Subject: Six-axis servo-hydraulic shaker table for vehicle parts

Dear all,

We equip durability laboratories that replay recorded road loads on exhaust systems, battery packs and seats. They need a six-axis servo-hydraulic shaker table. We expect to sell eight a year.

The table must shake a payload of 680 kg. Working about the middle of its travel, one motion at a time, it must move 130 mm up and down, 100 mm in each horizontal direction, 6 degrees in roll and pitch, and 5 degrees in yaw, each way. With full payload we need 7 g upward at any height in that travel, and 0.9 m/s vertically as it passes the middle. Road files run up to 100 Hz. Tests run day and night for weeks, indoors, in some dust.

Existing fixtures bolt down with M12 screws on a 100 mm grid, over a circle 1.8 m across. They are loaded by hand truck and hoist, so the parked top may be no higher than 1.6 m. The machine must stand within a 5 m circle, supply hoses apart, on a reinforced concrete foundation that you may drill. The hall crane lifts 1 t.

The laboratories have pumps that give 650 L/min of mineral oil at 210 bar, with DN51 flanges to ISO 6162-1. Their controllers drive servo valves at 25 mA and solenoids at 24 V, and read position and acceleration. After a stop the table must come to rest by itself, and no stored pressure may remain when people enter.

The builder is a general machinery firm with machining, fabrication, sheet metal and assembly. It has the usual suppliers of castings, forgings, mouldings, printed parts, plastics, composites, extrusions, heat treatment, coatings and hydraulics.

Kind regards,
Test Equipment Purchasing

The designer's answer:

**What 680 kg at 7 g asks of the legs**

I estimate the bare table at 784 kg, six struts at 96 kg and six piston rods at 300 kg. Acceleration is hardest at the bottom of the vertical travel, where a piston moves 0.62 mm for each millimetre of lift. There the rods count as 116 kg, so 1,676 kg must be accelerated.

- Force per piston: (1,676 × 9.81 × 7 + 16,400 N of weight) / (6 × 0.62) = 35 kN. I rate each at 40 kN.
- Speed: at mid-travel the ratio is 0.72, so 0.9 m/s needs 650 mm/s. I design for 740 mm/s.

**Keeping the heavy parts still**

| Layout | Result |
|---|---|
| Six cylinders that swing between floor and table | Each barrel alone, 57 kg, would swing with its hoses and valves |
| Three upright and three level cylinders | Only three lift: (120 − 17) kN / 1,710 kg = 6.1 g. Misses 7 g |
| Six fixed upright cylinders with the same struts, 20° off upright | 388 + 487 + 1,015 × cos 20° + 168 = 1,997 mm to the parked top. Misses 1.6 m |
| **Six fixed cylinders at 35° to the floor, each pushing a strut** | Top at 1,410 mm parked; only rod and strut move |

Two legs lie in each of three upright planes, 1,185 mm from the centre. The struts are 1,015 mm between ball centres. The stroke is 234 mm, with a 12 mm cushion at each end. The 210 mm between them lifts the table 145 mm each way about a working height of 165 mm above the parked one.

**The cylinder and its side load**

The bore is 117 mm and the rod 100 mm, with rod at both ends so that push and pull are equal. The area is π(58.5² − 50²) = 2,897 mm². At 21 MPa that is 60.8 kN; I rate the stall at 59 kN.

At full height the strut stands 18° off the rod and pushes it sideways with 13 kN, 389 mm beyond the front bearing. Bending in the hollow rod is 55 MPa. A solid 70 mm rod would bend 3.9 times as much, and the bearing film is only 0.05 mm.

The front bearing sees 12.9 × (1 + 389/372) = 26 kN and the rear one 13 kN. On an 80 mm plain bush that is 3.3 MPa at up to 740 mm/s for weeks, with friction that disturbs control. I use bronze bushes with four hydrostatic pads each. They should carry 42 and 25 kN, an estimate to be tested. Pressing a bush in closes its bore by about 0.04 mm on the radius, nearly the whole film, and never quite alike. So the bores are ground 0.02 mm tighter than that asks, and honed to 100 mm in their caps.

**Oil for speed**

740 mm/s takes 129 L/min. One 63 L/min servo valve would give 0.5 m/s at the table, so each leg has two, on a manifold straight above the rear cap. Apart from the 8.2 mm drillings to the valves' ports, the narrowest working oilway in a leg is 14 mm, at 14 m/s. A full-speed sine draws 6 × 129 × 2/π = 493 L/min, and 48 bearing pads add 96: 589 of the 650 available.

Three distribution blocks on a triangular frame carry two 13 L accumulators each for the peaks, one on the pressure side and one on the return. Each feeds two legs.

**Ball joints without play**

A joint with play would knock at every reversal. A 92 mm ball runs between two cups of PTFE-faced bronze strip, bedded in epoxy with the ball in place. A disc spring holds them together with 45 kN, more than the rated force. At the rated pull the outer cup carries 85 kN on 2,170 mm², 39 MPa. Low-pressure oil flows through each strut and both joints, and takes out heat and debris.

The strut's middle is a carbon tube of 1.8 kg; the same tube in steel weighs 9 kg.

**A deep table that the crane can lift**

The table is a welded aluminium box, 2,200 mm across and 353 mm deep. A steel box of the same plates would weigh near 2 t, twice what the crane lifts. The deck is 23 mm and the bottom 12.7 mm, with radial truss ribs between and a grid of ribs inside the hub. Cast corner blocks take two struts each. Welding moves deck and seats by up to 3 mm, so a contractor stress relieves the table and then mills the face, threads and six seats in one piece. Welding softens 6061-T6 beside the seams. The table's natural frequency and the fatigue life of its welds are still to be worked out.

**Pieces and processes at eight machines a year**

| Pieces | Material | Process and what it asks |
|---|---|---|
| Barrel, piston rod, rod flange, joint housings, studs | 42CrMo4 | Turned, milled, ground or honed, stud threads rolled after heat treatment; round shapes, straight drillings |
| End caps, valve manifold, distribution blocks | C45 | Turned or milled; crossing drillings, plugged |
| Bearing bushes | Phosphor bronze | Turned, ground, pads milled, pressed in, honed in their caps |
| Strut ends | 7075-T6 | Turned, anodised, bonded |
| Boots, bellows | NBR | Moulded; even wall |
| Deck, bottom, ribs | 6061-T6 | Cut from plate; tabs and slots locate the welds |
| Hub, rim panels | 5052-H32 | Laser cut, rolled |
| Corner blocks | A356 | Sand cast; 1.5° draft, milling stock |
| Cheeks, floor plates | S355 | Flame or plasma cut, drilled |
| Central frame | S235 tube | Sawn, welded |
| Shield | Polycarbonate, 6063-T6 profile | Routed; sawn and tapped |

Bought: servo valves, accumulators, safety blocks, position sensors, accelerometers, disc springs, carbon tubes, service manifold, seals and hoses.

**Hoses, cables and the stop**

Pump hoses enter one service manifold on the frame, and a pair of hoses runs from it to each distribution block. All cables end at one connector box. Table leads and joint oil lines drop through the middle of a clear shield, with slack on the floor.

A stop cuts all solenoids and valve drivers. A normally open valve on each distribution block empties its accumulators, and the table sinks onto the piston stops. Three pressure switches tell the laboratory's gate locks when the blocks are empty. They don't see the table, which may still be sinking, so the locks also wait until the position sensors, which stay powered, show all six pistons within 2 mm of their stops. A dead sensor reads mid-travel and keeps the gates locked.

**Building and servicing it**

Floor plates and frame are anchored first. Each actuator is built, gets its cheeks and is bolted down. Once the first strut stands, the finished table hangs on the crane while the other five slide in from the side. Stands on the floor must carry it before anyone reaches underneath, and again whenever a strut comes off for service; where they fit between the legs, and how they pass the shield that spans the floor there, have to be worked out. Boots slide back along the struts to reach the joint screws. Hoses come last, and the oil is flushed before the first lift. To clean the bearing capillaries, the sensor housing or front cap is drawn.

**Check against the brief**

| Target | Verdict |
|---|---|
| 680 kg, 7 g at any height | Met by calculation for a payload centred on the table: 8.1 g at the lowest point, on estimated masses. Off-centre payloads load some legs more; how far off centre 680 kg may sit is to be worked out and tested |
| ±130 mm vertical | Met: 145 mm |
| ±100 mm horizontal | Met: 125 and 110 mm, strokes of 23 to 202 mm |
| ±6° roll and pitch, ±5° yaw | Met: 7° and 5.5° |
| 0.9 m/s at mid-travel | Met by calculation: 740 / 0.72 = 1.03 m/s |
| 100 Hz | Not shown: the oil resonates near 46 Hz, see below |
| M12 grid over 1.8 m | Met: threads over 2.0 m |
| Parked top 1.6 m | Met: 1,410 mm |
| 5 m circle | Met: about 4.4 m over the cable loops |
| 1 t crane | Met on estimate: table 784 kg; weigh it first |
| 650 L/min at 210 bar | Met by calculation: 0.9 m/s takes 493 × 650 / 740 + 96 = 529 L/min. Full speed takes 589, which leaves 61 for joint oil and valve leakage |
| DN51 pump flanges, 25 mA valves, 24 V solenoids | Met by the bought parts |
| Controllers read position and acceleration | Sensors are drawn; the laboratories must say whether their inputs suit them |
| Concrete foundation | Resin anchors are drawn; their pull-out and fatigue in the laboratory's concrete are to be worked out |
| Weeks of running, in dust | To be tested |
| Table at rest and pressure gone after a stop | To be tested |

Weak spots:

- With about 1 L of oil in a leg and a bulk modulus of 1.4 GPa, the loaded table resonates on its oil near 46 Hz. The upper half of the band depends on the controller. Its response there, together with that of the valves, has to be worked out and then tested.
- At 740 mm/s the valves and oilways leave 34 kN; the full 40 kN is there up to 650 mm/s. A shaken mass does not need both at once.
- When the PTFE has worn through, the joint spring keeps 40 kN. At full height the rated force puts 40 / cos 18° = 42 kN on the strut, so a worn joint can knock there. Its cups must be renewed, or its shim ground thinner, before the spring falls below 42 kN; tests must show how soon that is.
- The ball stud's thread sees an estimated 36 MPa each way against 42 allowed. It needs a fatigue test. A stud that breaks can let table and payload drop, and 42 / 36 = 1.17 is thin on an estimate, so the thread is rolled after heat treatment, which raises what it bears.
- A leg driven into its cushion at full speed still lands at an estimated 110 to 220 mm/s. The force of that blow on rod, cap screws and payload is to be worked out; if they can't bear it, the cushion must be longer.

Open points that hold up release:

- Stands for the table are missing, also from the model that follows. They hold up mounting the first table too.
- The fatigue test of the ball stud's rolled thread has to be passed.
- All that is named above as still to be worked out has to be settled.

design.py (build123d, millimetres) builds the pieces and their assembly, and ends with product, the parts list, where each made piece names the folder of its shop programs. Its other words: bodies: what moves as one, the first standing still; joins: how the copies of a body hold; joints: a tree, each at 0 in the pose drawn; stops: copies that meet at the end of a range; loops: pins that close a linkage; springs: their two ends; cables: drawn only; order: each copy with the way it comes from, and how far; show: about six seconds of the product at work; stands: false if it is held, hung or bolted down; mounted: what a wall, door or bench holds; carries: the load of its use; yearly: how many are made in a year; spec: the ratings, loads, sizes and flows of such a product; drives: what moves each axis; tools: tool points with their payload. Part 1 of 4:

FILE: design.py
"""Six-axis servo-hydraulic shaker table: six fixed cylinders, six struts and a round table, drawn parked."""

from functools import cache
from math import atan2, cos, degrees, radians, sin, sqrt, tan
from typing import NamedTuple

from build123d import *


# Legs. Two legs lie in each of three upright planes; along an actuator z points to the table and x upward.
LEG_OFFSET = 1185
LEG_X, LEG_Z = 1346, 345
LEG_SLOPE = 35
STRUT_SLOPE = 37.5
STRUT_LENGTH = 1015
STROKE, MID_HEIGHT = 234, 165  # the table works this far above its parked height, with its whole travel between the cushions
SWING = 20  # of each ball joint; its retainer allows 27, which no mix of strokes passes
SUPPLY_BAR = 210
RATED, PEAK, SPEED = 40000, 59000, 740  # of one actuator, in N and mm/s

# Actuator, from the middle of its rear cap
BODY_R = 107.5
SIDE_FLAT, SIDE_FLAT_LENGTH = 104, 192
TOP_FLAT, FLAT_RELIEF = 100, 0.5  # the manifold bears on the rear cap only, and the cheeks on the two tubes only
CAP_HALF = 28
BARREL_LENGTH = HOUSING_LENGTH = 308
TAIL_LENGTH = 52
COLLAR_R, COLLAR_FROM, COLLAR_TO, COLLAR_BORE_R = 114, 61, 89, 103
SHOULDER_R, SHOULDER_FROM = 119, 55
BORE_R, ROD_R, ROD_BORE_R = 58.5, 50, 25
CHROME, FILM, PISTON_PLAY, CUSHION_PLAY, SPIGOT_PLAY = 0.02, 0.05, 0.15, 0.06, 0.01  # on the radius, the plays over the chrome
PISTON_LENGTH, PISTON_SEAL_R, PISTON_SEAL_WIDTH, PISTON_GROOVES = 72, 53, 4.2, (20, 52)
PISTON_REST = -15  # the rear stop
ROD_TAIL, ROD_NOSE = 311, 416  # from the piston's rear face
SPIGOT_R, PILOT_R, CHAMBER_R = 70, 73, 68
RING_WIDTH, RING_DEPTH, RING_LEAD = 4.8, 2.8, (1, 2.5)  # groove and lead-in for an O-ring of 3.5 mm cord
CUSHION, PORT_GAP = 12, 15
CAP_BOLT_R, TIE_R = 88, 63.5
CAP_PIN_D, CAP_PIN_LENGTH, CAP_PIN_ANGLE, CAP_PIN_FIT = 8, 20, 115, 0.02
CAP_PIN_HEAD, CAP_PIN_LAND, CAP_PIN_WIDTH = 7.95, 1.6, 6  # its diamond head
POCKET_WIDTH, POCKET_FLOOR, POCKET_SEAT, POCKET_CORNER = 38, 74.5, 4, 6.5
FLANGE_R, FLANGE_THICK, FLANGE_BOLT_R, FLANGE_PILOT_R, FLANGE_PILOT = 74, 24, 39, 27, 10
HOLDER_R, HOLDER_LENGTH, HOLDER_SIZE, HOLDER_PITCH, HOLDER_THREAD, HOLDER_RELIEF = 15.875, 355, 20, 1.5, 18, 3.15  # of the sensor's core

# Inside each end cap, measured inward from its outer face
WIPER_AT, WIPER_WIDTH, WIPER_R = 2, 5, 54
SEAL_AT, SEAL_WIDTH, SEAL_R = 10, 6, 55
DRAIN_FROM, GLAND, DRAIN_R = 19, 27, 52
BUSH_R, REAR_BUSH, FRONT_BUSH, BUSH_SINK = 55, 48, 80, 1
BUSH_FIT, BUSH_CLOSES, BUSH_STOCK = 0.045, 0.04, 0.02  # on the radius: the press, how far it closes the bore, and what is left to hone
PAD_LAND, PAD_DEPTH, PAD_R = 14, 1.5, 45
PAD_ANGLE, PAD_HOLE = 45, 4  # the first of four
SUPPLY_AT, SUPPLY_WIDTH, SUPPLY_RINGS = 17, 8, 10  # the groove round the cap's register, from its shoulder, and the O-rings from the groove
CAPILLARY_SIZE, CAPILLARY_PITCH, CAPILLARY_THREAD, CAPILLARY_SEAT = 6, 0.75, 6, (11, 5.5)
DRAIN_POCKET_WIDTH, DRAIN_POCKET_R, DRAIN_POCKET_REACH = 4, 22.5, 62

# Oilways, as (x, y) across the actuator
RETRACT_GALLERY, FEED_GALLERY, DRAIN_GALLERY = (84, -13), (84, 10), (-85, 0)
EXTEND_PORT, LINK_R, LINK_MOUTH = (59, 25), 61.5, (9, 10)
EXTEND_Z, RETRACT_Z, FEED_Z, DRAIN_Z = 2, 16, -16, -17
WORK_D = 14
VENT_D, VENT_R, VENT_ANGLE, VENT_Z = 30, 85, 157.5, 33
FACE_SEAT = 1.5  # depth of a recess for an O-ring of 2 mm cord

# Valve manifold and what it carries
MANIFOLD = (110, 90, 240)
VALVE_HEIGHT = 58
VALVE_PORT_R, VALVE_BOLTS, VALVE_PIN = 11.1, (22.2, 32.5), (9.9, 12.7)  # ISO 10372 size 04
LINK_HEIGHT, RISER_LEAN, RETURN_LEAN = 91, 10, 4
HOSE_PORT = (9, 85)
CLIP_HOLES = [(88, 65), (75, -96)]  # spare threads for cable clips
MANIFOLD_SCREW = (31, 22)
COVER = (12, 78, 24)
COVER_AT, COVER_SCREW = 45, 31
PLUG_Z, PLUG_SEAT = -28, 105
GUARD_THICK, GUARD_WIDTH, GUARD_ANGLE, GUARD_TOP, GUARD_HALF, GUARD_FOOT, GUARD_BEND = 2.66, 44, 50, 176, 32, (9, 24), 3
GUARD_SCREWS = (-17, -39)
GUARD_SLOT = (60, 16)

# Ball joint, from the ball's centre, z toward the strut but for the base
BALL_R, NECK_R, NECK_BLEND, NECK_FLARE = 46, 17, 4, 8
BALL_FILM, CUP_THICK, CUP_BED = 0.005, 1.52, 0.1  # on the radius: the oil on the ball, a cup, and the epoxy behind it
CUP_POCKET, INNER_CUP_TOP, OUTER_CUP_FROM, OUTER_CUP_TO = 15, -28, 8, 27.5
JOINT_BASE, BASE_R, BASE_THICK, CUFF_R, JOINT_R = 62, 89, 12, 82, 74
JOINT_BORE_R, JOINT_FLOOR, JOINT_PLAY = 50.5, 52, 0.03
SPRING_R, SPRING_BORE_R, SPRING_THICK, SPRING_FREE, SPRING_FITTED = 50, 25.5, 6, 8.2, 6.65  # DIN 2093 A 100
CARRIER_STOP, CARRIER_BORE = 0.15, 11
CARRIER_PIN_AT, CARRIER_PIN_D, CARRIER_PIN_LENGTH, CARRIER_PIN_DEPTH = 18, 4, 8, 5
CARRIER_HOLE_R, CARRIER_HOLE_D, CARRIER_NOTCH_R, CARRIER_NOTCH_D, CARRIER_SLOT = 44, 6, 28, 8, 5.556
RETURN_R, RETURN_GROOVE = 30.5, 19
BALL_SEAL_R, BALL_SEAL_CORD = 38.5, 3
RETAINER_TOP, RETAINER_SPIGOT, JOINT_BOLT_R = 36, 5, 62
JOINT_PIN_LENGTH, JOINT_PIN_DEPTH, JOINT_PIN_GRIP, JOINT_PIN_PLAY = 100, 15, 20, 0.06
SHIM_THICK, SHIM_BORE_R = FACE_SEAT, 53.2
STUD_COLLAR, STUD_COLLAR_R, STUD_FLAT, STUD_SHOULDER, STUD_THREAD = 58, 33.5, 30, 72, 62
STUD_SIZE, STUD_PITCH, STUD_WAIST_R, STUD_WAIST, STUD_ROOT = 36, 2, 16.4, 8, 2.5
STUD_BORE, STUD_BORE_TO, STUD_SOCKET_TO, STUD_PORT_D, STUD_PORT_Z = 15, -15, -39, 5, -11

# Strut and boots
TUBE_R, TUBE_BORE_R = 41.25, 33.25
END_PLUG, BOND = 90, 0.2
LOWER_END, UPPER_END = 46, 204
END_FLAT, END_FLAT_LENGTH, END_BORE = 35, 13, 25
FEED_TUBE_D, FEED_TUBE_BORE, FEED_TUBE_PLAY = 8, 6, (0.1, 0.2)  # its play across and at each end; it bows a little when warm
NECK_BORE_R, NECK_LENGTH = TUBE_R - 1, 24  # a boot's neck lies in a groove
BOOT_WALL, BOOT_BEND = 2.5, 5
BOOT_LINE = [(CUFF_R, -46), (CUFF_R, -22), (78, 30), (79, 62), (88, 92), (54, 111), (94, 139), (49, 160), (90, 184), (53, 203), (68, 223), (NECK_BORE_R, 250), (NECK_BORE_R, 250 + NECK_LENGTH)]
BELLOWS_LINE = [(COLLAR_R, -90), (COLLAR_R, -62), (172, -50), (70, -36), (174, -21), (72, -5), (158, 12), (72, 33), (136, 54), (100, 68)]
BELLOWS_NECK = (92, 92 + NECK_LENGTH)
BAND_WIDTH, BAND_THICK, BAND_BITE, BEAD = 13, 0.8, 0.3, 3
BOOT_BAND, BELLOWS_BAND = -35, -83.4

# Pedestal, in the plane of its leg: x outward from the machine's middle, heights over the floor plate
PLATE_THICK = 25.4  # drawn on the floor, though on site most of it lies in grout
CHEEK_THICK, CHEEK_CHAMFER, CHEEK_ROUND = 50.8, 2, 10
CHEEK_FROM, CHEEK_TO, CHEEK_STEP = 1051, 1539, 102
CHEEK_FRONT, CHEEK_REAR, CHEEK_SHOULDER, CHEEK_PEAK = 1111, 1485, (1173, 378), 1215
CHEEK_RELIEF, CHEEK_MARGIN = 11, 20
CHEEK_SCREWS = [46 + 26 * k for k in range(5)]
CHEEK_SINK = 6.8
CHEEK_BOLTS, CHEEK_WASHER = (1081, 1515), 4
LIFTING_HOLE = (1294, 165)
PIN_AT = (11.5, -18.5)  # along and above the actuator's axis
PIN_D, PIN_LENGTH, PIN_DEPTH, PIN_BOND = 12, 60, 20, 0.02
PLATE_LINE = [(902, 40), (902, -270), (1565, -270), (1645, -135)]
ANCHORS = [(1020, -190), (1020, 180), (1573, -142), (1573, 142)]
LEVELLERS = [(1074, -188), (1508, -188)]  # threads for the screws that level the plate before it is grouted
PLATE_ANCHOR, FRAME_ANCHOR = 60, 110

# Table, from its top face
TABLE_R, TABLE_TOP = 1100, 1410
DECK_THICK, BOTTOM_THICK, RIM_THICK, RIB_THICK, RING = 23, 12.7, 9.53, 19.05, 25.4
RIB_HEIGHT, BOTTOM_LIP, TOP_LIP = 317, 12, 12
DECK_PITCH, DECK_REACH = 100, 1000  # the grid of fixture threads
HUB_R, HATCH_R = 400, 350
HAND_HOLE_AT, HAND_HOLE_D = 900, 130  # in the bottom, behind each corner block
HUB_RIB_THICK, HUB_RIB_PITCH = 7.94, 2 * DECK_PITCH
RIB_MARGIN, RIB_WEB, RIB_DIAGONAL, RIB_ROUND = 42, 24, 36, 14
TAB_LENGTH, TAB_HEIGHT, TAB_PLAY, WELD_SLOTS, LUG_HEIGHT = 70, 5, 0.25, (480, 630, 780, 930), 30  # a rib's tabs are slot-welded in the bottom, and its lug lies in a notch of the hub
LONG_RIBS, SHORT_RIBS, BLOCK_RIBS = (12.5, 27.5, 42.5), (2.5, 17.5, 32.5), 8
RIM_ROWS = [61 + 82.5 * k for k in range(4)]
BARS, BAR_R, BAR_D, BAR_WALL = (7.5, 22.5), 1088, 15.875, 3.175
BLOCK_ANGLE, BLOCK_FACE, BLOCK_BACK, NOSE = 13.3, 1075, 1010, 175
NOSE_ROOT, NOSE_TIP, NOSE_CAP, NOSE_WAIST, NOSE_KNEE, NOSE_TOE = 215, 152, 46, 222, 205, 25
ARCH_INSIDE, ARCH_OUTSIDE, ARCH_R = 115, 162, 28
BLOCK_DRAFT, BLOCK_STOCK, BLOCK_FILLET = 1.5, 9, 6  # of the casting
BLOCK_WALL, NOSE_HOLLOW, BACK_WALL, BACK_POCKET = 30, 189, 24, (210, 304)
BACK_WEB = (131, 155)  # a rib of the table is welded to each
BLOCK_SCREWS, BLOCK_SCREW_AT = (70, 147, 190), 1038
NOSE_HOLES, NOSE_HOLE_Z, FACE_HOLES = (41, 122), -15, [(224, -60), (30, -282)]
SENSOR_Z, SENSOR_SIZE, SENSOR_SCREW = -312, 30, (8, 10)
SENSOR_POCKET, SENSOR_SINK, SENSOR_CORNER = (52, SENSOR_SIZE + 0.1), 3, 10
LUBE_D, LUBE_WALL, LUBE_BEND = 6.35, 0.9, 20
TWIN_CLAMPS = [(-105, -1035), (-30, -780), (-30, -470)]  # under the table, for a corner's oil line and cable
TWIN, TWIN_PITCH, TWIN_DROP = (36, 30, 28.5), 20, 13.5  # DIN 3015-3, group 1
RETURN_D, RETURN_CLAMPS = 9.5, [(30, -780), (30, -470)]  # a corner's return line

# Central unit. In a corner's frame x points out to a pair of actuators.
BEAM, BEAM_WALL, BEAM_LENGTH, BEAM_OFFSET, BEAM_ANCHOR = (101.6, 76.2), 7.938, 1760, 819, 856
BEAM_CORNER = 12.7
SPACER_D, SPACER_WALL, SPACER_LENGTH = 28.575, 4.763, BEAM[1] - 2 * BEAM_WALL - 0.1  # inside the beam, round each anchor
CROSS_AT = 600
RISER, RISER_LENGTH = 88.9, 140
DISTRIBUTOR, DISTRIBUTOR_AT, DISTRIBUTOR_FLOOR = (101, 590, 279.4), 1080, 110
PRESSURE_Z = 233
RETURN_Z = PRESSURE_Z + RISER
DISTRIBUTOR_DRAIN_Z = 160
LEG_PORT, BLADDER_PORT, MAIN_PORT = 200, 110, -252
GAUGE_AT, GAUGE_REACH, GAUGE_D = (265, 252), 76, 50
FOOT, FOOT_WALL, FOOT_LENGTH, FOOT_SCREW, FOOT_SCREW_AT = (63.5, 101.6), 9.525, 96, 25, (34, 80)
BLADDER_R, BLADDER_LENGTH, CLAMP_SCREWS = 114.5, 720, (24, 50)
STEP_FROM, STEP_REACH, STEP_THICK, STEP_LIP, STEP_BEND = 1064, 270, 4.76, 32, 7
STEP_SCREWS, STEP_SCREW_AT, STEP_SLOT, STEP_GRID = (-230, 0, 230), 1100, (32, 10), (24, 56)
STEP_WINDOW_D, STEP_WINDOW_AT = 90, (1262, 80)
SERVICE_SCREWS = (150, 26)
DUMP_BLOCK, DUMP_SCREWS, DUMP_PORT = (140, 84, 60), (45, 30), 20
PUMP_FLANGE, PUMP_SCREWS, PUMP_BORE, PUMP_HOSE, PUMP_END = (97, 102, 26), (21.45, 38.9), 48, 64, 170  # ISO 6162-1 DN51

# Shield
SHIELD_TOP, PANE_THICK, PANE_GAP, PANE_HOLE, PANE_WASHER = 550, 6.35, 1.5, 7, 1.6
PANE_INSIDE, PANE_SEAM, PANE_CORNER, PANE_EDGE = 300, 1300, 330, (1295, 308)
PROFILE, SLOT = 30, [(4.1, 0), (4.1, 2.2), (8.2, 2.2), (8.2, 4.6), (4, 9)]
RAILS, RAIL_HALF, POST_AT = (540, 1045), 510, 265
HANDLE_AT, HANDLE_SPAN, HANDLE_HEIGHT, HANDLE_D, HANDLE_BEND = (750, 312), 120, 56, 12.7, 22
STRIP_WIDTH, STRIP_WALL, STRIP_FLARE = 26, 1.6, (6, 2)

# Sizes that follow from these
FRONT_CAP_Z = CAP_HALF + BARREL_LENGTH
FRONT_STOP = PISTON_REST + PISTON_LENGTH + STROKE - FRONT_CAP_Z
FRONT_FACE = FRONT_STOP + BUSH_SINK + FRONT_BUSH + GLAND
REAR_FACE = PISTON_REST - BUSH_SINK - REAR_BUSH - GLAND
CUSHION_R = BORE_R - PISTON_PLAY + CUSHION_PLAY
DRAIN_AT = (DRAIN_FROM + GLAND) / 2
TAIL_Z = -CAP_HALF - HOUSING_LENGTH
BALL_Z = PISTON_REST + ROD_NOSE + FLANGE_THICK + JOINT_BASE
TUBE_FROM = STUD_SHOULDER + LOWER_END
TUBE_LENGTH = STRUT_LENGTH - TUBE_FROM - STUD_SHOULDER - UPPER_END
DECK_R = TABLE_R - RING
RIM_R = DECK_R - RIM_THICK
RIM_ANGLE = 120 - 2 * BLOCK_ANGLE
BLOCK_HEIGHT = DECK_THICK + RIB_HEIGHT
BLOCK_HALF = BLOCK_FACE * tan(radians(BLOCK_ANGLE))
BELOW = -BLOCK_HEIGHT - BOTTOM_THICK
CROSS_HALF = (BEAM_OFFSET - BEAM[0] / 2 - CROSS_AT * sin(radians(30))) / cos(radians(30))
DISTRIBUTOR_TOP = DISTRIBUTOR_FLOOR + DISTRIBUTOR[2]
STRIP_LENGTH = PANE_SEAM - 2 * PANE_INSIDE
RAIL_Z = SHIELD_TOP - PANE_THICK - PROFILE / 2
POST_TOP = RAIL_Z - PROFILE / 2

PITCH = {4: 0.7, 5: 0.8, 6: 1, 8: 1.25, 10: 1.5, 12: 1.75, 16: 2, 20: 2.5, 24: 3}
X, Y, Z = Vector(1, 0, 0), Vector(0, 1, 0), Vector(0, 0, 1)
UP = (Align.CENTER, Align.CENTER, Align.MIN)
DOWN = (Align.CENTER, Align.CENTER, Align.MAX)
BOTH = (1, -1)


def polar(r, angle):
    return r * cos(radians(angle)), r * sin(radians(angle))


def circle_of(r, count, start=0):
    return [polar(r, start + 360 * k / count) for k in range(count)]


def facing(at, way, x_dir=None):
    """The place of a piece whose own z points this way."""
    return Location(Plane(origin=at, z_dir=way, x_dir=x_dir))


class Bore(NamedTuple):
    """A drilled hole, with a thread (size, pitch, depth) and a flat recess (diameter, depth) if it has them."""

    at: tuple
    along: Vector
    d: float
    depth: float
    thread: tuple = None
    recess: tuple = None


def tapped(at, along, size, depth, pitch=None, drilled=None, recess=None):
    pitch = pitch or PITCH[size]
    return Bore(at, along, round(size - pitch + 0.01, 1), drilled or depth + 2.5 * pitch, (size, pitch, depth), recess)


def tapped_through(at, along, size, thick, pitch=None):
    return tapped(at, along, size, thick + 2 * (pitch or PITCH[size]) + 0.5, pitch)


def from_both_ends(at, along, d, length, recess=None):
    far = tuple(Vector(at) + along * length)
    return [Bore(at, along, d, length / 2 + 1, recess=recess), Bore(far, -along, d, length / 2 + 1)]


@cache
def hole_shape(d, depth, thread, recess):
    steps = [step for step in (recess, thread and thread[::2], (d, depth)) if step]
    points, z = [(0, -0.5)], -0.5
    for across, deep in steps:
        points += [(across / 2, z), (across / 2, deep)]
        z = deep
    with BuildPart() as hole:
        revolve(outline([*dict.fromkeys(points), (0, depth + d / 2 / tan(radians(59)))], Plane.XZ))
    return hole.part


def drill(bores):
    add([hole_shape(*b[2:]).moved(facing(b.at, b.along)) for b in bores], mode=Mode.SUBTRACT)


def screws_in(bores, seat=0):
    """The places of the screws, plugs or rings that sit in these holes, seat above their mouths or recesses."""
    return [facing(Vector(b.at) + b.along * ((b.recess[1] if b.recess else 0) - seat), -b.along) for b in bores]


class Arc(NamedTuple):
    """The end of an arc in a profile; a positive radius turns left."""

    r: float
    z: float
    radius: float


class Round(NamedTuple):
    """A turned piece: corners (r, z) or (r, z, chamfer) outside and inside, both with z rising; grooves (from, to, r)."""

    outside: list
    inside: list = ()
    grooves: list = ()
    inner_grooves: list = ()


def chamfered(part):
    """The outside and the inside of a turned piece, with the chamfers worked in."""
    inside = part.inside or [(0, part.outside[0][1]), (0, part.outside[-1][1])]
    loop, corners = [*part.outside, *inside[::-1]], []
    for k, p in enumerate(loop):
        if isinstance(p, Arc) or len(p) == 2:
            corners.append([p])
        else:
            ways = [(Vector(*q[:2]) - Vector(*p[:2])).normalized() * p[2] for q in (loop[k - 1], loop[(k + 1) % len(loop)])]
            corners.append([(p[0] + way.X, p[1] + way.Y) for way in ways])
    count = len(part.outside)
    return sum(corners[:count], []), sum(corners[count:], [])[::-1]


def outline(points, plane=Plane.XY, rounds=()):
    """A closed sketch through points; rounds lists (corner, radius)."""
    with BuildSketch() as sketch:
        with BuildLine():
            Polyline(*points, close=True)
        make_face()
        for corner, radius in rounds:
            fillet(sketch.vertices().sort_by_distance(corner)[0], radius)
    return plane * sketch.sketch


def section(part):
    """Half the section of a turned piece, to be revolved about z."""
    outside, inside = chamfered(part)
    with BuildSketch(Plane.XZ) as sketch:
        with BuildLine():
            for side in (outside, inside):
                for a, b in zip(side, side[1:]):
                    RadiusArc(a[:2], b[:2], -b.radius) if isinstance(b, Arc) else Line(a[:2], b[:2])
            Line(outside[0][:2], inside[0][:2])
            Line(outside[-1][:2], inside[-1][:2])
        make_face()
        for grooves, way in ((part.grooves, Align.MIN), (part.inner_grooves, Align.MAX)):
            for low, high, r in grooves:
                with Locations((r, low)):
                    Rectangle(12, high - low, align=(way, Align.MIN), mode=Mode.SUBTRACT)
    return sketch.sketch


def flat(way, height, low, high):
    """Mills a flat across a round piece, height from its axis, from low to high along it."""
    with Locations(facing(way * height + Z * (low + high) / 2, way, Z)):
        Box(high - low, 2 * BODY_R, 20, align=UP, mode=Mode.SUBTRACT)


ACTUATOR = Pos(LEG_X, 0, LEG_Z) * Rot(0, LEG_SLOPE - 90, 0)
LOWER_JOINT = ACTUATOR * Pos(0, 0, BALL_Z)
KINK = Rot(0, STRUT_SLOPE - LEG_SLOPE, 0)
STRUT = LOWER_JOINT * KINK
UPPER_JOINT = STRUT * Pos(0, 0, STRUT_LENGTH) * Rot(0, 180, 0)


# ---------------------------------------------------------------- Actuator

# The piston runs into a close recess and stops on the cap's steel, a step above the bush. From 740 mm/s a coasting leg halts in 5 mm;
# one that is driven on lands at 110 to 220 mm/s, with 305 bar in the recess at most
def cap_inside(stop, face):
    """Cushion, bush seat and gland of an end cap, between the piston's stop and the outer face."""
    way = 1 if face > stop else -1
    steps = [(CUSHION_R, stop - way * CUSHION, 0.5), (CUSHION_R, stop), (BUSH_R, stop, 0.3), (BUSH_R, face - way * GLAND), (ROD_R + 0.5, face - way * GLAND), (ROD_R + 0.5, face, 0.5)]
    grooves = [(DRAIN_FROM, GLAND, DRAIN_R), (SEAL_AT, SEAL_AT + SEAL_WIDTH, SEAL_R), (WIPER_AT, WIPER_AT + WIPER_WIDTH, WIPER_R)]
    return steps[::way], [(*sorted((face - way * a, face - way * b)), r) for a, b, r in grooves]


# The bearings' supply runs round the outside of each cap, in steel, in a groove between two O-rings; barrel and sensor housing shut it.
# The capillaries are screwed onto spot faces in its floor, so they open to no dry room, and only a pad's own pressure meets its bush
def supply_grooves(r, z):
    return [(z + way * SUPPLY_RINGS - width / 2, z + way * SUPPLY_RINGS + width / 2, r - RING_DEPTH) for way, width in ((-1, RING_WIDTH), (1, RING_WIDTH), (0, SUPPLY_WIDTH))]


def capillary_holes(r, z):
    return [tapped_through((*p, z), -Vector(*p).normalized(), CAPILLARY_SIZE, r - BUSH_R, CAPILLARY_PITCH)._replace(recess=CAPILLARY_SEAT) for p in circle_of(r, 4, PAD_ANGLE)]


def supply_hole(r, z):
    """From the groove down into the feed link."""
    way = Vector(*FEED_LINK).normalized()
    return Bore(tuple(way * (r - RING_DEPTH) + Z * z), -way, 6, r - RING_DEPTH - LINK_R)


def link_holes(at, face, to):
    """The mouth of an oilway that runs along the cap under the grooves, and the oilway with the thread for its plug."""
    way = Z if to > face else -Z
    return Bore((*at, face), way, *LINK_MOUTH), tapped((*at, face + way.Z * LINK_MOUTH[1]), way, 8, 9.5, 1, drilled=abs(to - face) - LINK_MOUTH[1])


def cap_pin_hole(z, way, fit=CAP_PIN_FIT):
    return Bore((*CAP_PIN, z), way, CAP_PIN_D + fit, CAP_PIN_LENGTH / 2 + 2)


def ring_mouth(r, z):
    """The end of a bore that O-rings enter."""
    return [(r, z - RING_LEAD[1]), (r + RING_LEAD[0], z)]


def flats_and_screws(origin, way):
    """The flats, and the tapped holes for the cheeks, of a tube that begins at origin, on that side of the rear cap."""
    cheek = [tapped((0, side * SIDE_FLAT, way * z - origin), -side * Y, 12, 20) for side in BOTH for z in CHEEK_SCREWS]
    flats = [(normal, height, *sorted((way * (CAP_HALF - 1) - origin, way * reach - origin))) for normal, height, reach in ((Y, SIDE_FLAT, SIDE_FLAT_LENGTH), (-Y, SIDE_FLAT, SIDE_FLAT_LENGTH), (X, TOP_FLAT - FLAT_RELIEF, MANIFOLD[2] / 2 + 2))]
    return flats, cheek


CAP_BOLTS, TIES, CAP_PIN = circle_of(CAP_BOLT_R, 4, 45), circle_of(TIE_R, 4, 45), polar(CAP_BOLT_R, CAP_PIN_ANGLE)
GALLERIES = (RETRACT_GALLERY, FEED_GALLERY, DRAIN_GALLERY)
GALLERY_SEAT, PORT_SEAT = (21, FACE_SEAT), (17, FACE_SEAT)
SPIGOT = SPIGOT_R - SPIGOT_PLAY
BORE_FROM, BORE_TO = PISTON_REST + CUSHION + PORT_GAP - CAP_HALF, BARREL_LENGTH + FRONT_STOP - CUSHION - PORT_GAP
REAR_RING_Z, REAR_SUPPLY_Z, FRONT_SUPPLY_Z = -8, -CAP_HALF - SUPPLY_AT, -SUPPLY_AT
FEED_LINK, DRAIN_LINK = (sqrt(LINK_R**2 - FEED_GALLERY[1] ** 2), FEED_GALLERY[1]), (-LINK_R, 0)

BARREL = Round([(SPIGOT, BORE_FROM, 1.5), (SPIGOT, 0), (BODY_R, 0, 1), (BODY_R, BARREL_LENGTH, 1)],
               [(BORE_R, BORE_FROM, 1), (BORE_R, BORE_TO, 3), (SPIGOT_R, BORE_TO), *ring_mouth(SPIGOT_R, BARREL_LENGTH)],
               [(REAR_RING_Z - RING_WIDTH / 2, REAR_RING_Z + RING_WIDTH / 2, SPIGOT_R - RING_DEPTH)])
BARREL_FLATS, BARREL_SIDE_HOLES = flats_and_screws(CAP_HALF, 1)
RETRACT_WAY = Vector(*RETRACT_GALLERY).normalized()
RETRACT_PORT = Bore(tuple(RETRACT_WAY * (SPIGOT_R - 6) + Z * (BORE_TO + 12)), (RETRACT_WAY - Z).normalized(), WORK_D, 29)
BARREL_END_HOLES = [*(tapped((*p, z), way, 16, 30) for p in CAP_BOLTS for z, way in ((0, Z), (BARREL_LENGTH, -Z))),
                    *(b for p in GALLERIES for b in from_both_ends((*p, 0), Z, 16, BARREL_LENGTH)), RETRACT_PORT]
BARREL_PIN_HOLES = [cap_pin_hole(0, Z, -CAP_PIN_FIT), cap_pin_hole(BARREL_LENGTH, -Z, -CAP_PIN_FIT)]
BARREL_SEATS = [Bore((*p, BARREL_LENGTH), -Z, 8, 4, recess=GALLERY_SEAT) for p in GALLERIES]


def make_barrel():
    with BuildPart() as barrel:
        revolve(section(BARREL))
        for sizes in BARREL_FLATS:
            flat(*sizes)
        drill(BARREL_SIDE_HOLES + BARREL_END_HOLES + BARREL_PIN_HOLES + BARREL_SEATS)
    return barrel.part


REAR_INSIDE, REAR_GROOVES = cap_inside(PISTON_REST, REAR_FACE)
REAR_CAP = Round([(PILOT_R - 0.03, REAR_FACE, 1), (PILOT_R - 0.03, -CAP_HALF), (BODY_R, -CAP_HALF, 1), (BODY_R, CAP_HALF, 1)],
                 [*REAR_INSIDE, (CHAMBER_R, PISTON_REST + CUSHION), (CHAMBER_R, CAP_HALF + BORE_FROM - 1), (SPIGOT_R, CAP_HALF + BORE_FROM - 1), *ring_mouth(SPIGOT_R, CAP_HALF)],
                 supply_grooves(PILOT_R, REAR_SUPPLY_Z), REAR_GROOVES)
REAR_FLATS = [(way, height, -CAP_HALF - 1, CAP_HALF + 1) for way, height in ((Y, SIDE_FLAT - FLAT_RELIEF), (-Y, SIDE_FLAT - FLAT_RELIEF), (X, TOP_FLAT))]
REAR_GALLERIES = [Bore((*p, CAP_HALF), -Z, d, CAP_HALF - to, recess=GALLERY_SEAT) for p, d, to in zip(GALLERIES, (15, 8, 8), (RETRACT_Z - 4, FEED_Z - 2, DRAIN_Z - 2))]
REAR_DRAIN = tapped((-BODY_R, 0, DRAIN_Z), X, 14, 15, 1.5, recess=(20, 2))  # ISO 9974 port
REAR_OILWAYS = [Bore((TOP_FLAT, EXTEND_PORT[1], EXTEND_Z), -X, WORK_D, TOP_FLAT - EXTEND_PORT[0]),
                Bore((TOP_FLAT, RETRACT_GALLERY[1], RETRACT_Z), -X, WORK_D, TOP_FLAT - RETRACT_GALLERY[0]),
                Bore((TOP_FLAT, FEED_GALLERY[1], FEED_Z), -X, 7, TOP_FLAT - FEED_LINK[0] - 0.5),
                Bore(REAR_DRAIN.at, X, 7, BODY_R + DRAIN_LINK[0] - 0.5)]
REAR_LINKS = [b for p in (FEED_LINK, DRAIN_LINK) for b in link_holes(p, REAR_FACE, DRAIN_Z - 1)]
DRAIN_POCKET = (DRAIN_POCKET_R - DRAIN_POCKET_REACH, 0, REAR_FACE + DRAIN_AT)
REAR_CAPILLARIES, REAR_SUPPLY_HOLE = capillary_holes(PILOT_R, REAR_SUPPLY_Z), supply_hole(PILOT_R, REAR_SUPPLY_Z)
REAR_MANIFOLD_HOLES = [tapped((TOP_FLAT, y * MANIFOLD_SCREW[0], z * MANIFOLD_SCREW[1]), -X, 6, 12) for y in BOTH for z in BOTH]
REAR_BOLT_HOLES = [Bore((*p, CAP_HALF), -Z, 17.5, CAP_HALF - POCKET_SEAT + 1) for p in CAP_BOLTS]
REAR_TIE_HOLES = [tapped((*p, REAR_FACE), Z, 10, 17) for p in TIES]
REAR_PIN_HOLES = [Bore((PIN_AT[1], side * SIDE_FLAT, PIN_AT[0]), -side * Y, PIN_D + PIN_BOND, PIN_DEPTH + 3) for side in BOTH]
REAR_CAP_PIN_HOLES = [cap_pin_hole(side * CAP_HALF, -side * Z, side * CAP_PIN_FIT) for side in BOTH]


def make_rear_cap():
    with BuildPart() as cap:
        revolve(section(REAR_CAP))
        for sizes in REAR_FLATS:
            flat(*sizes)
        with BuildSketch(*[Plane(Rot(0, 0, 45 + 90 * k) * facing((POCKET_FLOOR, 0, POCKET_SEAT), X, Z)) for k in range(4)]):
            RectangleRounded(2 * CAP_HALF, POCKET_WIDTH, POCKET_CORNER, align=(Align.MAX, Align.CENTER))
        extrude(amount=BODY_R, mode=Mode.SUBTRACT)
        with Locations(DRAIN_POCKET):
            Cylinder(DRAIN_POCKET_R, DRAIN_POCKET_WIDTH, mode=Mode.SUBTRACT)
        drill([*REAR_GALLERIES, REAR_DRAIN, *REAR_OILWAYS, *REAR_LINKS, REAR_SUPPLY_HOLE, *REAR_CAPILLARIES])
        drill([*REAR_MANIFOLD_HOLES, *REAR_BOLT_HOLES, *REAR_TIE_HOLES, *REAR_PIN_HOLES, *REAR_CAP_PIN_HOLES])
    return cap.part


FRONT_FEED_Z, FRONT_DRAIN_Z = FRONT_FACE - COVER_AT, FRONT_FACE - DRAIN_AT
FRONT_INSIDE, FRONT_GROOVES = cap_inside(FRONT_STOP, FRONT_FACE)
FRONT_CAP = Round([(SPIGOT, FRONT_STOP - CUSHION, 1.5), (SPIGOT, 0), (BODY_R, 0, 1), (BODY_R, SHOULDER_FROM), (SHOULDER_R, SHOULDER_FROM, 1), (SHOULDER_R, COLLAR_FROM, 0.5), (COLLAR_R, COLLAR_FROM), (COLLAR_R, COLLAR_TO, 1.5)],
                  [*FRONT_INSIDE, (COLLAR_BORE_R, FRONT_FACE), (COLLAR_BORE_R, COLLAR_TO, 1)], supply_grooves(SPIGOT_R, FRONT_SUPPLY_Z), FRONT_GROOVES)
FRONT_FLAT = (X, TOP_FLAT, -1, FRONT_FEED_Z + COVER[2] / 2 + 2)
FRONT_GALLERIES = [Bore((*p, 0), Z, 8, to + 2) for p, to in zip(GALLERIES, (FRONT_FEED_Z, FRONT_FEED_Z, FRONT_DRAIN_Z))]
FRONT_DRAIN = tapped((-BODY_R, 0, FRONT_DRAIN_Z), X, 10, 11, 1)
FRONT_DRAIN_LINK = Bore(FRONT_DRAIN.at, X, 7, BODY_R - DRAIN_R + 1)
FRONT_LINK = link_holes(FEED_LINK, FRONT_FACE, FRONT_SUPPLY_Z + 1)
FRONT_CAPILLARIES, FRONT_SUPPLY_HOLE = capillary_holes(SPIGOT_R, FRONT_SUPPLY_Z), supply_hole(SPIGOT_R, FRONT_SUPPLY_Z)
# The bellows breathes through two filters, 25 m/s at full speed
BREATHER_HOLES = [tapped((*polar(VENT_R, side * VENT_ANGLE), FRONT_FACE), -Z, 33, 12, 2, drilled=FRONT_FACE - VENT_Z) for side in BOTH]
FRONT_VENTS = [Bore((*polar(BODY_R, side * VENT_ANGLE), VENT_Z), -Vector(*polar(1, side * VENT_ANGLE)), VENT_D, BODY_R - VENT_R) for side in BOTH]
FRONT_OILWAYS = [Bore((TOP_FLAT, RETRACT_GALLERY[1], FRONT_FEED_Z), -X, 7, TOP_FLAT - RETRACT_GALLERY[0]),
                 Bore((TOP_FLAT, FEED_GALLERY[1], FRONT_FEED_Z), -X, 7, TOP_FLAT - FEED_LINK[0] - 0.5)]  # the first bleeds the air
FRONT_BOLT_HOLES = [Bore((*p, 0), Z, 17.5, FRONT_FACE + 1) for p in CAP_BOLTS]
FRONT_COVER_HOLES = [tapped((TOP_FLAT, side * COVER_SCREW, FRONT_FEED_Z), -X, 8, 15) for side in BOTH]
FRONT_PIN_HOLE = cap_pin_hole(0, Z)


def make_front_cap():
    with BuildPart() as cap:
        revolve(section(FRONT_CAP))
        flat(*FRONT_FLAT)
        drill([*FRONT_GALLERIES, FRONT_DRAIN, FRONT_DRAIN_LINK, *FRONT_OILWAYS, *FRONT_LINK, FRONT_SUPPLY_HOLE, *FRONT_CAPILLARIES])
        drill([*BREATHER_HOLES, *FRONT_VENTS, *FRONT_BOLT_HOLES, *FRONT_COVER_HOLES, FRONT_PIN_HOLE])
    return cap.part


COVER_SEATS = [(0, y, 0) for y in (RETRACT_GALLERY[1], FEED_GALLERY[1])]
COVER_HOLES = [Bore((COVER[0], side * COVER_SCREW, 0), -X, 9, COVER[0] + 1) for side in BOTH]


def make_port_cover():
    with BuildPart() as cover:
        Box(*COVER, align=(Align.MIN, Align.CENTER, Align.CENTER))
        with Locations(*[facing(p, X) for p in COVER_SEATS]):
            Cylinder(PORT_SEAT[0] / 2, FACE_SEAT, align=UP, mode=Mode.SUBTRACT)
        drill(COVER_HOLES)
    return cover.part


# Hydrostatic bearings: four pads each, fed with 2 L/min through a capillary, at half the supply's pressure. At the top of the heave the rated force
# puts 26 kN on the front one, which carries 42, and 13 on the rear one, which carries 25
# Each feed hole lies within its pad, whose oil presses the bush onto its seat: the fit there stays 6 MPa or more above the oil, from 0 to 190 bar.
# The supply groove narrows the bore by 0.005 with the rod centred, and by 0.001 at most under a loaded pad
# The bushes are pressed in on anaerobic sealant. Their bores are drawn and ground as they are before that, with stock for the last honing:
# it brings them to the rod's nominal 100 in the cap, before capillaries and seals go in
PAD_CENTRES = circle_of(ROD_R + PAD_DEPTH - PAD_R, 4)
REAR_BUSH_FEED, FRONT_BUSH_FEED = PISTON_REST - BUSH_SINK - REAR_SUPPLY_Z, FRONT_SUPPLY_Z - FRONT_STOP - BUSH_SINK


def bearing_bush(length, feed):
    profile = Round(*([(r, 0, 0.5), (r, length, 0.5)] for r in (BUSH_R + BUSH_FIT, ROD_R + BUSH_CLOSES - BUSH_STOCK)))
    return profile, [Bore((*p, feed), -Vector(*p).normalized(), PAD_HOLE, BUSH_R - ROD_R) for p in circle_of(BUSH_R, 4)]


def make_bush(length=REAR_BUSH, feed=REAR_BUSH_FEED):
    profile, holes = bearing_bush(length, feed)
    with BuildPart() as bush:
        revolve(section(profile))
        with BuildSketch(Plane.XY.offset(PAD_LAND)):
            with Locations(*PAD_CENTRES):
                Circle(PAD_R)
        extrude(amount=length - 2 * PAD_LAND, mode=Mode.SUBTRACT)
        drill(holes)
    return bush.part


def make_front_bush():
    return make_bush(FRONT_BUSH, FRONT_BUSH_FEED)


# Rod and piston are one piece. The stalled force, 17 degrees off the axis, bows it 0.06 at the piston; with film and spigots that is 0.12 of its play
JOURNAL_R, PISTON_R = ROD_R - FILM - CHROME, BORE_R - PISTON_PLAY - CHROME
PISTON_SEAL_Z = (PISTON_LENGTH - PISTON_SEAL_WIDTH) / 2
PISTON_ROD = Round([(JOURNAL_R, -ROD_TAIL, 2), (JOURNAL_R, 0), (PISTON_R, 0, 0.3), (PISTON_R, PISTON_LENGTH, 0.3), (JOURNAL_R, PISTON_LENGTH), (JOURNAL_R, ROD_NOSE, 2)],
                   [(ROD_BORE_R, -ROD_TAIL, 2), (ROD_BORE_R, ROD_NOSE - FLANGE_PILOT - 2), (FLANGE_PILOT_R, ROD_NOSE - FLANGE_PILOT - 2), (FLANGE_PILOT_R, ROD_NOSE, 1)],
                   [(PISTON_SEAL_Z, PISTON_SEAL_Z + PISTON_SEAL_WIDTH, PISTON_SEAL_R), *((z - 1, z + 1, BORE_R - 1.5) for z in PISTON_GROOVES)])
FLANGE_BOLTS = circle_of(FLANGE_BOLT_R, 6, 30)
ROD_HOLES = [tapped((*p, ROD_NOSE), -Z, 10, 20) for p in FLANGE_BOLTS]


def make_piston_rod():
    with BuildPart() as rod:
        revolve(section(PISTON_ROD))
        drill(ROD_HOLES)
    return rod.part


JOINT_BOLTS, KEEPERS, JOINT_PINS = circle_of(JOINT_BOLT_R, 6), circle_of(JOINT_BOLT_R, 2, 90) + circle_of(JOINT_BOLT_R, 2, 150), circle_of(JOINT_BOLT_R, 2, 30)
ROD_FLANGE = Round([(FLANGE_PILOT_R - 0.02, -FLANGE_PILOT, 1), (FLANGE_PILOT_R - 0.02, 0), (FLANGE_R, 0, 1), (FLANGE_R, FLANGE_THICK, 1)])
FLANGE_HOLES = [Bore((*p, FLANGE_THICK), -Z, 11, FLANGE_THICK + 1, recess=(17.5, 11)) for p in FLANGE_BOLTS]
HOLDER_HOLE = tapped((0, 0, -FLANGE_PILOT), Z, HOLDER_SIZE, HOLDER_THREAD + 2.5, HOLDER_PITCH)
FLANGE_THREADS = [tapped_through((*p, FLANGE_THICK), -Z, 12, FLANGE_THICK) for p in JOINT_BOLTS]
FLANGE_PIN_HOLES = [Bore((*p, FLANGE_THICK), -Z, PIN_D + PIN_BOND, JOINT_PIN_DEPTH + 2) for p in JOINT_PINS]


def make_rod_flange():
    with BuildPart() as flange:
        revolve(section(ROD_FLANGE))
        drill([*FLANGE_HOLES, *FLANGE_THREADS, *FLANGE_PIN_HOLES, HOLDER_HOLE])
    return flange.part


# A stiff bar carries the sensor's core to the mouth of the coil, in which it runs on guide rings: both ring above 150 Hz
CORE_HOLDER = Round([(HOLDER_SIZE / 2, -HOLDER_THREAD, 1.2), (HOLDER_SIZE / 2, 0), (HOLDER_R, 0), (HOLDER_R, HOLDER_LENGTH)], grooves=[(-HOLDER_RELIEF, 0, HOLDER_SIZE / 2 - 1.2)])
CORE_HOLE = tapped((0, 0, HOLDER_LENGTH), -Z, 5, 13)


def make_core_holder():
    with BuildPart() as holder:
        revolve(section(CORE_HOLDER))
        drill([CORE_HOLE])
    return holder.part


HOUSING_SEAT = HOUSING_LENGTH + CAP_HALF + REAR_FACE - 3
SENSOR_HOUSING = Round([(BODY_R, 0, 1), (BODY_R, HOUSING_LENGTH, 1)],
                       [(PILOT_R, 0, 1), (PILOT_R, 10), (PILOT_R - 3, 10), (PILOT_R - 3, HOUSING_SEAT), (PILOT_R, HOUSING_SEAT), *ring_mouth(PILOT_R, HOUSING_LENGTH)])
HOUSING_FLATS, HOUSING_HOLES = flats_and_screws(TAIL_Z, -1)
HOUSING_PIN_HOLE = cap_pin_hole(HOUSING_LENGTH, -Z)
HOUSING_VENT = Bore((-BODY_R, 0, 20), X, 12, BODY_R - PILOT_R + 5)  # at the lowest point, for air and for oil that weeps


def make_sensor_housing():
    with BuildPart() as housing:
        revolve(section(SENSOR_HOUSING))
        for sizes in HOUSING_FLATS:
            flat(*sizes)
        drill([*HOUSING_HOLES, HOUSING_VENT, HOUSING_PIN_HOLE])
    return housing.part


TAIL_PILOT = 8
TAIL_CAP = Round([(BODY_R, -TAIL_LENGTH, 2), (BODY_R, 0, 1), (PILOT_R - 0.03, 0), (PILOT_R - 0.03, TAIL_PILOT, 1)])
TAIL_TIE_HOLES = [Bore((*p, -TAIL_LENGTH), Z, 11, TAIL_LENGTH + TAIL_PILOT + 1, recess=(28, 14)) for p in TIES]
COIL_HOLE = tapped((0, 0, TAIL_PILOT), -Z, 18, 18, 1.5, drilled=TAIL_PILOT - PLUG_Z + 4)
PLUG_HOLE = tapped((BODY_R, 0, PLUG_Z), -X, 20, 16, 1.5, recess=(30, BODY_R - PLUG_SEAT))
LEAD_HOLE = Bore(PLUG_HOLE.at, -X, 12, BODY_R)
GUARD_HOLES = [tapped((*polar(BODY_R, side * GUARD_ANGLE), z), -Vector(*polar(1, side * GUARD_ANGLE)), 5, 10) for side in BOTH for z in GUARD_SCREWS]


def make_tail_cap():
    with BuildPart() as cap:
        revolve(section(TAIL_CAP))
        drill([*TAIL_TIE_HOLES, COIL_HOLE, PLUG_HOLE, LEAD_HOLE, *GUARD_HOLES])
    return cap.part


def guard_line():
    """The middle line of the plug guard, from one foot over the top to the other."""
    foot, along = Vector(*polar(BODY_R + GUARD_THICK / 2, GUARD_ANGLE)), Vector(*polar(1, GUARD_ANGLE - 90))
    half = [foot - along * GUARD_FOOT[0], foot + along * GUARD_FOOT[1], Vector(GUARD_TOP, GUARD_HALF)]
    return [(p.X, p.Y) for p in half] + [(p.X, -p.Y) for p in half[::-1]]


def strip(points, bend, thick, plane=Plane.XY):
    """A band of even thickness about a line with rounded corners."""
    with BuildLine() as middle:
        FilletPolyline(*points, radius=bend)
    edge = middle.wire().offset_2d(thick / 2, side=Side.LEFT, closed=False)
    other = middle.wire().offset_2d(thick / 2, side=Side.RIGHT, closed=False)
    ends = [Edge.make_line(p, min((other @ 0, other @ 1), key=lambda q: (q - p).length)) for p in (edge @ 0, edge @ 1)]
    return plane * Face(Wire([*edge.edges(), *other.edges(), *ends]))


def make_plug_guard():
    with BuildPart() as guard:
        extrude(strip(guard_line(), GUARD_BEND + GUARD_THICK / 2, GUARD_THICK, Plane.XY.offset(PLUG_Z)), GUARD_WIDTH / 2, both=True)
        with BuildSketch(Plane(origin=(GUARD_TOP, 0, PLUG_Z - GUARD_WIDTH / 2), z_dir=X, x_dir=Z)):
            SlotOverall(*GUARD_SLOT)
        extrude(amount=GUARD_THICK, both=True, mode=Mode.SUBTRACT)
        drill([Bore(Vector(b.at) - b.along * GUARD_THICK, b.along, 5.5, GUARD_THICK + 1) for b in GUARD_HOLES])
    return guard.part

# Valve manifold. Pressure comes in at the rear and reaches port P, port T leaves at the front, A goes straight down to the rear chamber,
# and B goes up, forward and down round T to the front chamber
# Four screws of grade 12.9 clamp it to the rear cap, round the ports, with 56 kN against 22 kN of oil
MANIFOLD_HOLES = [Bore((MANIFOLD[0], *b.at[1:]), -X, 6.6, 48, recess=(11, 10)) for b in REAR_MANIFOLD_HOLES]
MANIFOLD_PORTS = [Bore((0, y, z), X, d, depth, recess=GALLERY_SEAT) for y, z, d, depth in (
    (EXTEND_PORT[1], EXTEND_Z, WORK_D, VALVE_HEIGHT - VALVE_PORT_R), (FEED_GALLERY[1], FEED_Z, 8, VALVE_HEIGHT + 2), (RETRACT_GALLERY[1], RETRACT_Z, 8, 4))]
MANIFOLD_LINKS = [tapped((MANIFOLD[0], RETRACT_GALLERY[1], 0), -X, 16, 11, 1.5, drilled=MANIFOLD[0] - VALVE_HEIGHT - VALVE_PORT_R),
                  tapped((LINK_HEIGHT, RETRACT_GALLERY[1], MANIFOLD[2] / 2), -Z, 16, 11, 1.5, drilled=MANIFOLD[2] / 2)]
HOSE_PORTS = {side: [tapped((VALVE_HEIGHT + end * HOSE_PORT[0], side * MANIFOLD[1] / 2, end * HOSE_PORT[1]), -side * Y, 27, 20, 2, drilled=MANIFOLD[1] / 2 + 1) for end in BOTH] for side in BOTH}  # ISO 9974
VALVE_THREADS = [tapped((VALVE_HEIGHT + x * VALVE_BOLTS[0], side * MANIFOLD[1] / 2, z * VALVE_BOLTS[1]), -side * Y, 8, 17) for side in BOTH for x in BOTH for z in BOTH]
VALVE_PINS = [Bore((VALVE_HEIGHT - side * VALVE_PIN[0], side * MANIFOLD[1] / 2, -VALVE_PIN[1]), -side * Y, 3.5, 3) for side in BOTH]
MANIFOLD_CLIP_HOLES = [tapped((x, side * MANIFOLD[1] / 2, z), -side * Y, 5, 8) for side in BOTH for x, z in CLIP_HOLES]
ACCUMULATOR_PORTS = [tapped((VALVE_HEIGHT, 0, end * MANIFOLD[2] / 2), -end * Z, 18, 15, 1.5) for end in BOTH]
MANIFOLD_OILWAYS = [*MANIFOLD_LINKS, Bore((VALVE_HEIGHT, 0, -MANIFOLD[2] / 2), Z, 16, MANIFOLD[2] / 2 - VALVE_PORT_R),
                    Bore((VALVE_HEIGHT, -0.6, MANIFOLD[2] / 2), -Z.rotate(Axis.X, RETURN_LEAN), 15, MANIFOLD[2] / 2 - VALVE_PORT_R),
                    Bore((0, RETRACT_GALLERY[1], RETRACT_Z), X.rotate(Axis.Y, -RISER_LEAN), WORK_D, LINK_HEIGHT + 1)]
MANIFOLD_DEEP_HOLES = [Bore((0, *b.at[1:]), X, b.d, MANIFOLD[0] - b.depth + 1) for b in MANIFOLD_HOLES]
MANIFOLD_SQUARE_HOLES = [*MANIFOLD_HOLES, *MANIFOLD_PORTS, *HOSE_PORTS[1], *HOSE_PORTS[-1], *VALVE_THREADS, *VALVE_PINS, *MANIFOLD_CLIP_HOLES, *ACCUMULATOR_PORTS,
                         *(b for x, z in circle_of(VALVE_PORT_R, 4) for b in from_both_ends((VALVE_HEIGHT + x, MANIFOLD[1] / 2, z), -Y, 8.2, MANIFOLD[1]))]


def make_valve_manifold():
    with BuildPart() as manifold:
        Box(*MANIFOLD, align=(Align.MIN, Align.CENTER, Align.CENTER))
        drill(MANIFOLD_SQUARE_HOLES + MANIFOLD_OILWAYS + MANIFOLD_DEEP_HOLES)
    return manifold.part


# ---------------------------------------------------------------- Ball joints and struts

# A hardened ball runs in oil between two thin cups of PTFE-faced bearing strip. Nothing is pressed: each cup is bedded in epoxy, which cures with the
# joint's own ball in it. The inner cup's carrier slides in the housing, and a disc spring presses it on with 45 kN, more than the rated force;
# 40 kN are left when the PTFE has worn through (0.18 along the axis). Over 49 kN the carrier lands on the floor; the shim is ground to set that gap.
# At a friction of 0.03 a joint takes 180 N m idle, 80 at the rated push and 280 at the rated pull, and makes 100 W at full speed
SOCKET_R = BALL_R + BALL_FILM
CUP_R = SOCKET_R + CUP_THICK
BED_R = CUP_R + CUP_BED
SLIDE_R = JOINT_BORE_R - JOINT_PLAY


def on_ball(r=None, z=None, radius=BED_R):
    """The other coordinate of a point on a sphere."""
    return sqrt(radius**2 - (z if r is None else r) ** 2)


# Oil runs through each strut and back, 0.4 L/min, and warms by 18 K at full speed. It enters the upper housing's middle port, goes down the feed tube
# to the lower ball's pole, rises through the lower joint, the hollow strut and the upper joint, and takes the air out by the second port,
# which lies above the ball. Both ports of a lower housing are plugged
JOINT_PORTS = [tapped_through((x, 0, FACE_SEAT - JOINT_BASE), Z, 10, JOINT_BASE - FACE_SEAT - JOINT_FLOOR, 1) for x in (0, -RETURN_R)]
JOINT_HOUSING = Round([(BASE_R, -JOINT_BASE, 1), (BASE_R, BASE_THICK - JOINT_BASE, 1), (CUFF_R, BASE_THICK - JOINT_BASE), (CUFF_R, BOOT_LINE[1][1] - 2, 2), (JOINT_R, BOOT_LINE[1][1] - 2), (JOINT_R, 0, 1)],
                      [(PORT_SEAT[0] / 2, -JOINT_BASE), (PORT_SEAT[0] / 2, FACE_SEAT - JOINT_BASE), (JOINT_PORTS[0].d / 2, FACE_SEAT - JOINT_BASE), (JOINT_PORTS[0].d / 2, -JOINT_FLOOR),
                       (JOINT_BORE_R, -JOINT_FLOOR), (JOINT_BORE_R, 0, 0.5)])
JOINT_HOLES = [Bore((*p, -JOINT_BASE), Z, 13.5, JOINT_BASE + 1) for p in JOINT_BOLTS]
KEEPER_THREADS = [tapped((*p, 0), -Z, 8, 22) for p in KEEPERS]
# The dowels go in by hand, with 0.06 of play in the housing and a weak retaining compound in the seat; 5 kN draw them
JOINT_PIN_HOLES = [Bore((*p, -JOINT_BASE), Z, PIN_D + JOINT_PIN_PLAY, JOINT_PIN_GRIP + 2) for p in JOINT_PINS]
JOINT_PIN_RELIEFS = [Bore((*p, 0), -Z, 13.5, JOINT_BASE - JOINT_PIN_GRIP) for p in JOINT_PINS]
CARRIER_PIN_SEAT = Bore((0, CARRIER_PIN_AT, -JOINT_FLOOR), -Z, CARRIER_PIN_D - CAP_PIN_FIT, CARRIER_PIN_DEPTH + 0.5)


def make_joint_housing():
    with BuildPart() as housing:
        revolve(section(JOINT_HOUSING))
        with BuildSketch(Plane.XY.offset(-JOINT_BASE)):
            Circle(RETURN_R + RETURN_GROOVE / 2)
            Circle(RETURN_R - RETURN_GROOVE / 2, mode=Mode.SUBTRACT)
        extrude(amount=FACE_SEAT, mode=Mode.SUBTRACT)
        drill([*JOINT_PORTS, *JOINT_HOLES, *KEEPER_THREADS, *JOINT_PIN_HOLES, *JOINT_PIN_RELIEFS, CARRIER_PIN_SEAT])
    return housing.part


# A pin keeps the carrier from turning. The oil passes the spring's edge in six notches. A slot lets it out of the middle of a lower joint; in an upper one an O-ring shuts that way
CARRIER_FOOT, CARRIER_BACK, CARRIER_BOSS_R, CARRIER_SEAT = CARRIER_STOP - JOINT_FLOOR, SPRING_FITTED - JOINT_FLOOR, SPRING_BORE_R - 0.3, FACE_SEAT - JOINT_FLOOR
CUP_CARRIER = Round([(CARRIER_BOSS_R, CARRIER_FOOT, 0.5), (CARRIER_BOSS_R, CARRIER_BACK), (SLIDE_R, CARRIER_BACK, 1), (SLIDE_R, INNER_CUP_TOP, 0.5)],
                    [(PORT_SEAT[0] / 2, CARRIER_FOOT), (PORT_SEAT[0] / 2, CARRIER_SEAT), (CARRIER_BORE / 2, CARRIER_SEAT), (CARRIER_BORE / 2, -on_ball(r=CARRIER_BORE / 2)), Arc(on_ball(z=INNER_CUP_TOP), INNER_CUP_TOP, BED_R)])
CARRIER_HOLES = [*(Bore((*p, CARRIER_BACK), Z, CARRIER_HOLE_D, INNER_CUP_TOP - CARRIER_BACK + 1) for p in circle_of(CARRIER_HOLE_R, 6, 30)),
                 Bore((0, CARRIER_PIN_AT, CARRIER_FOOT), Z, CARRIER_PIN_D + 0.2, CARRIER_PIN_LENGTH - CARRIER_PIN_DEPTH + 0.5)]
CARRIER_NOTCHES, CARRIER_NOTCH_DEPTH = [(*p, CARRIER_FOOT) for p in circle_of(CARRIER_NOTCH_R, 6)], CARRIER_BACK - CARRIER_FOOT + 1


def make_cup_carrier():
    with BuildPart() as carrier:
        revolve(section(CUP_CARRIER))
        with Locations(*CARRIER_NOTCHES):
            Cylinder(CARRIER_NOTCH_D / 2, CARRIER_NOTCH_DEPTH, align=UP, mode=Mode.SUBTRACT)
        with BuildSketch(Plane.XY.offset(CARRIER_SEAT)):
            Rectangle(CARRIER_NOTCH_R, CARRIER_SLOT, align=(Align.MIN, Align.CENTER))
        extrude(amount=-FACE_SEAT, mode=Mode.SUBTRACT)
        drill(CARRIER_HOLES)
    return carrier.part


# Four keeper screws hold the spring while the joint is off its seat
RETAINER_LIP = (BALL_SEAL_R - 2.5, OUTER_CUP_TO + BALL_SEAL_CORD)
RETAINER = Round([(SLIDE_R, -RETAINER_SPIGOT, 1), (SLIDE_R, SHIM_THICK), (JOINT_R, SHIM_THICK, 1), (JOINT_R, RETAINER_TOP, 1)],
                 [(BED_R, -RETAINER_SPIGOT, 0.5), (BED_R, 0), Arc(BALL_SEAL_R, on_ball(r=BALL_SEAL_R), BED_R), (BALL_SEAL_R, RETAINER_LIP[1]), RETAINER_LIP, (RETAINER_LIP[0], RETAINER_LIP[1] + 1), (BALL_SEAL_R + 4, RETAINER_TOP)])
RETAINER_HOLES = [Bore((*p, RETAINER_TOP), -Z, 13.5, RETAINER_TOP - SHIM_THICK + 1, recess=(19.5, 15)) for p in JOINT_BOLTS]
KEEPER_HOLES = [Bore((*p, RETAINER_TOP), -Z, 9, RETAINER_TOP - SHIM_THICK + 1, recess=(15, 10)) for p in KEEPERS]
RETAINER_PIN_HOLES = [Bore((*p, RETAINER_TOP), -Z, 13.5, RETAINER_TOP - SHIM_THICK + 1) for p in JOINT_PINS]


def make_retainer():
    with BuildPart() as retainer:
        revolve(section(RETAINER))
        drill(RETAINER_HOLES + KEEPER_HOLES + RETAINER_PIN_HOLES)
    return retainer.part


def make_inner_cup():
    with BuildPart() as cup:
        revolve(section(Round(*([(CUP_POCKET, -on_ball(r=CUP_POCKET, radius=r)), Arc(on_ball(z=INNER_CUP_TOP, radius=r), INNER_CUP_TOP, r)] for r in (CUP_R, SOCKET_R)))))
    return cup.part
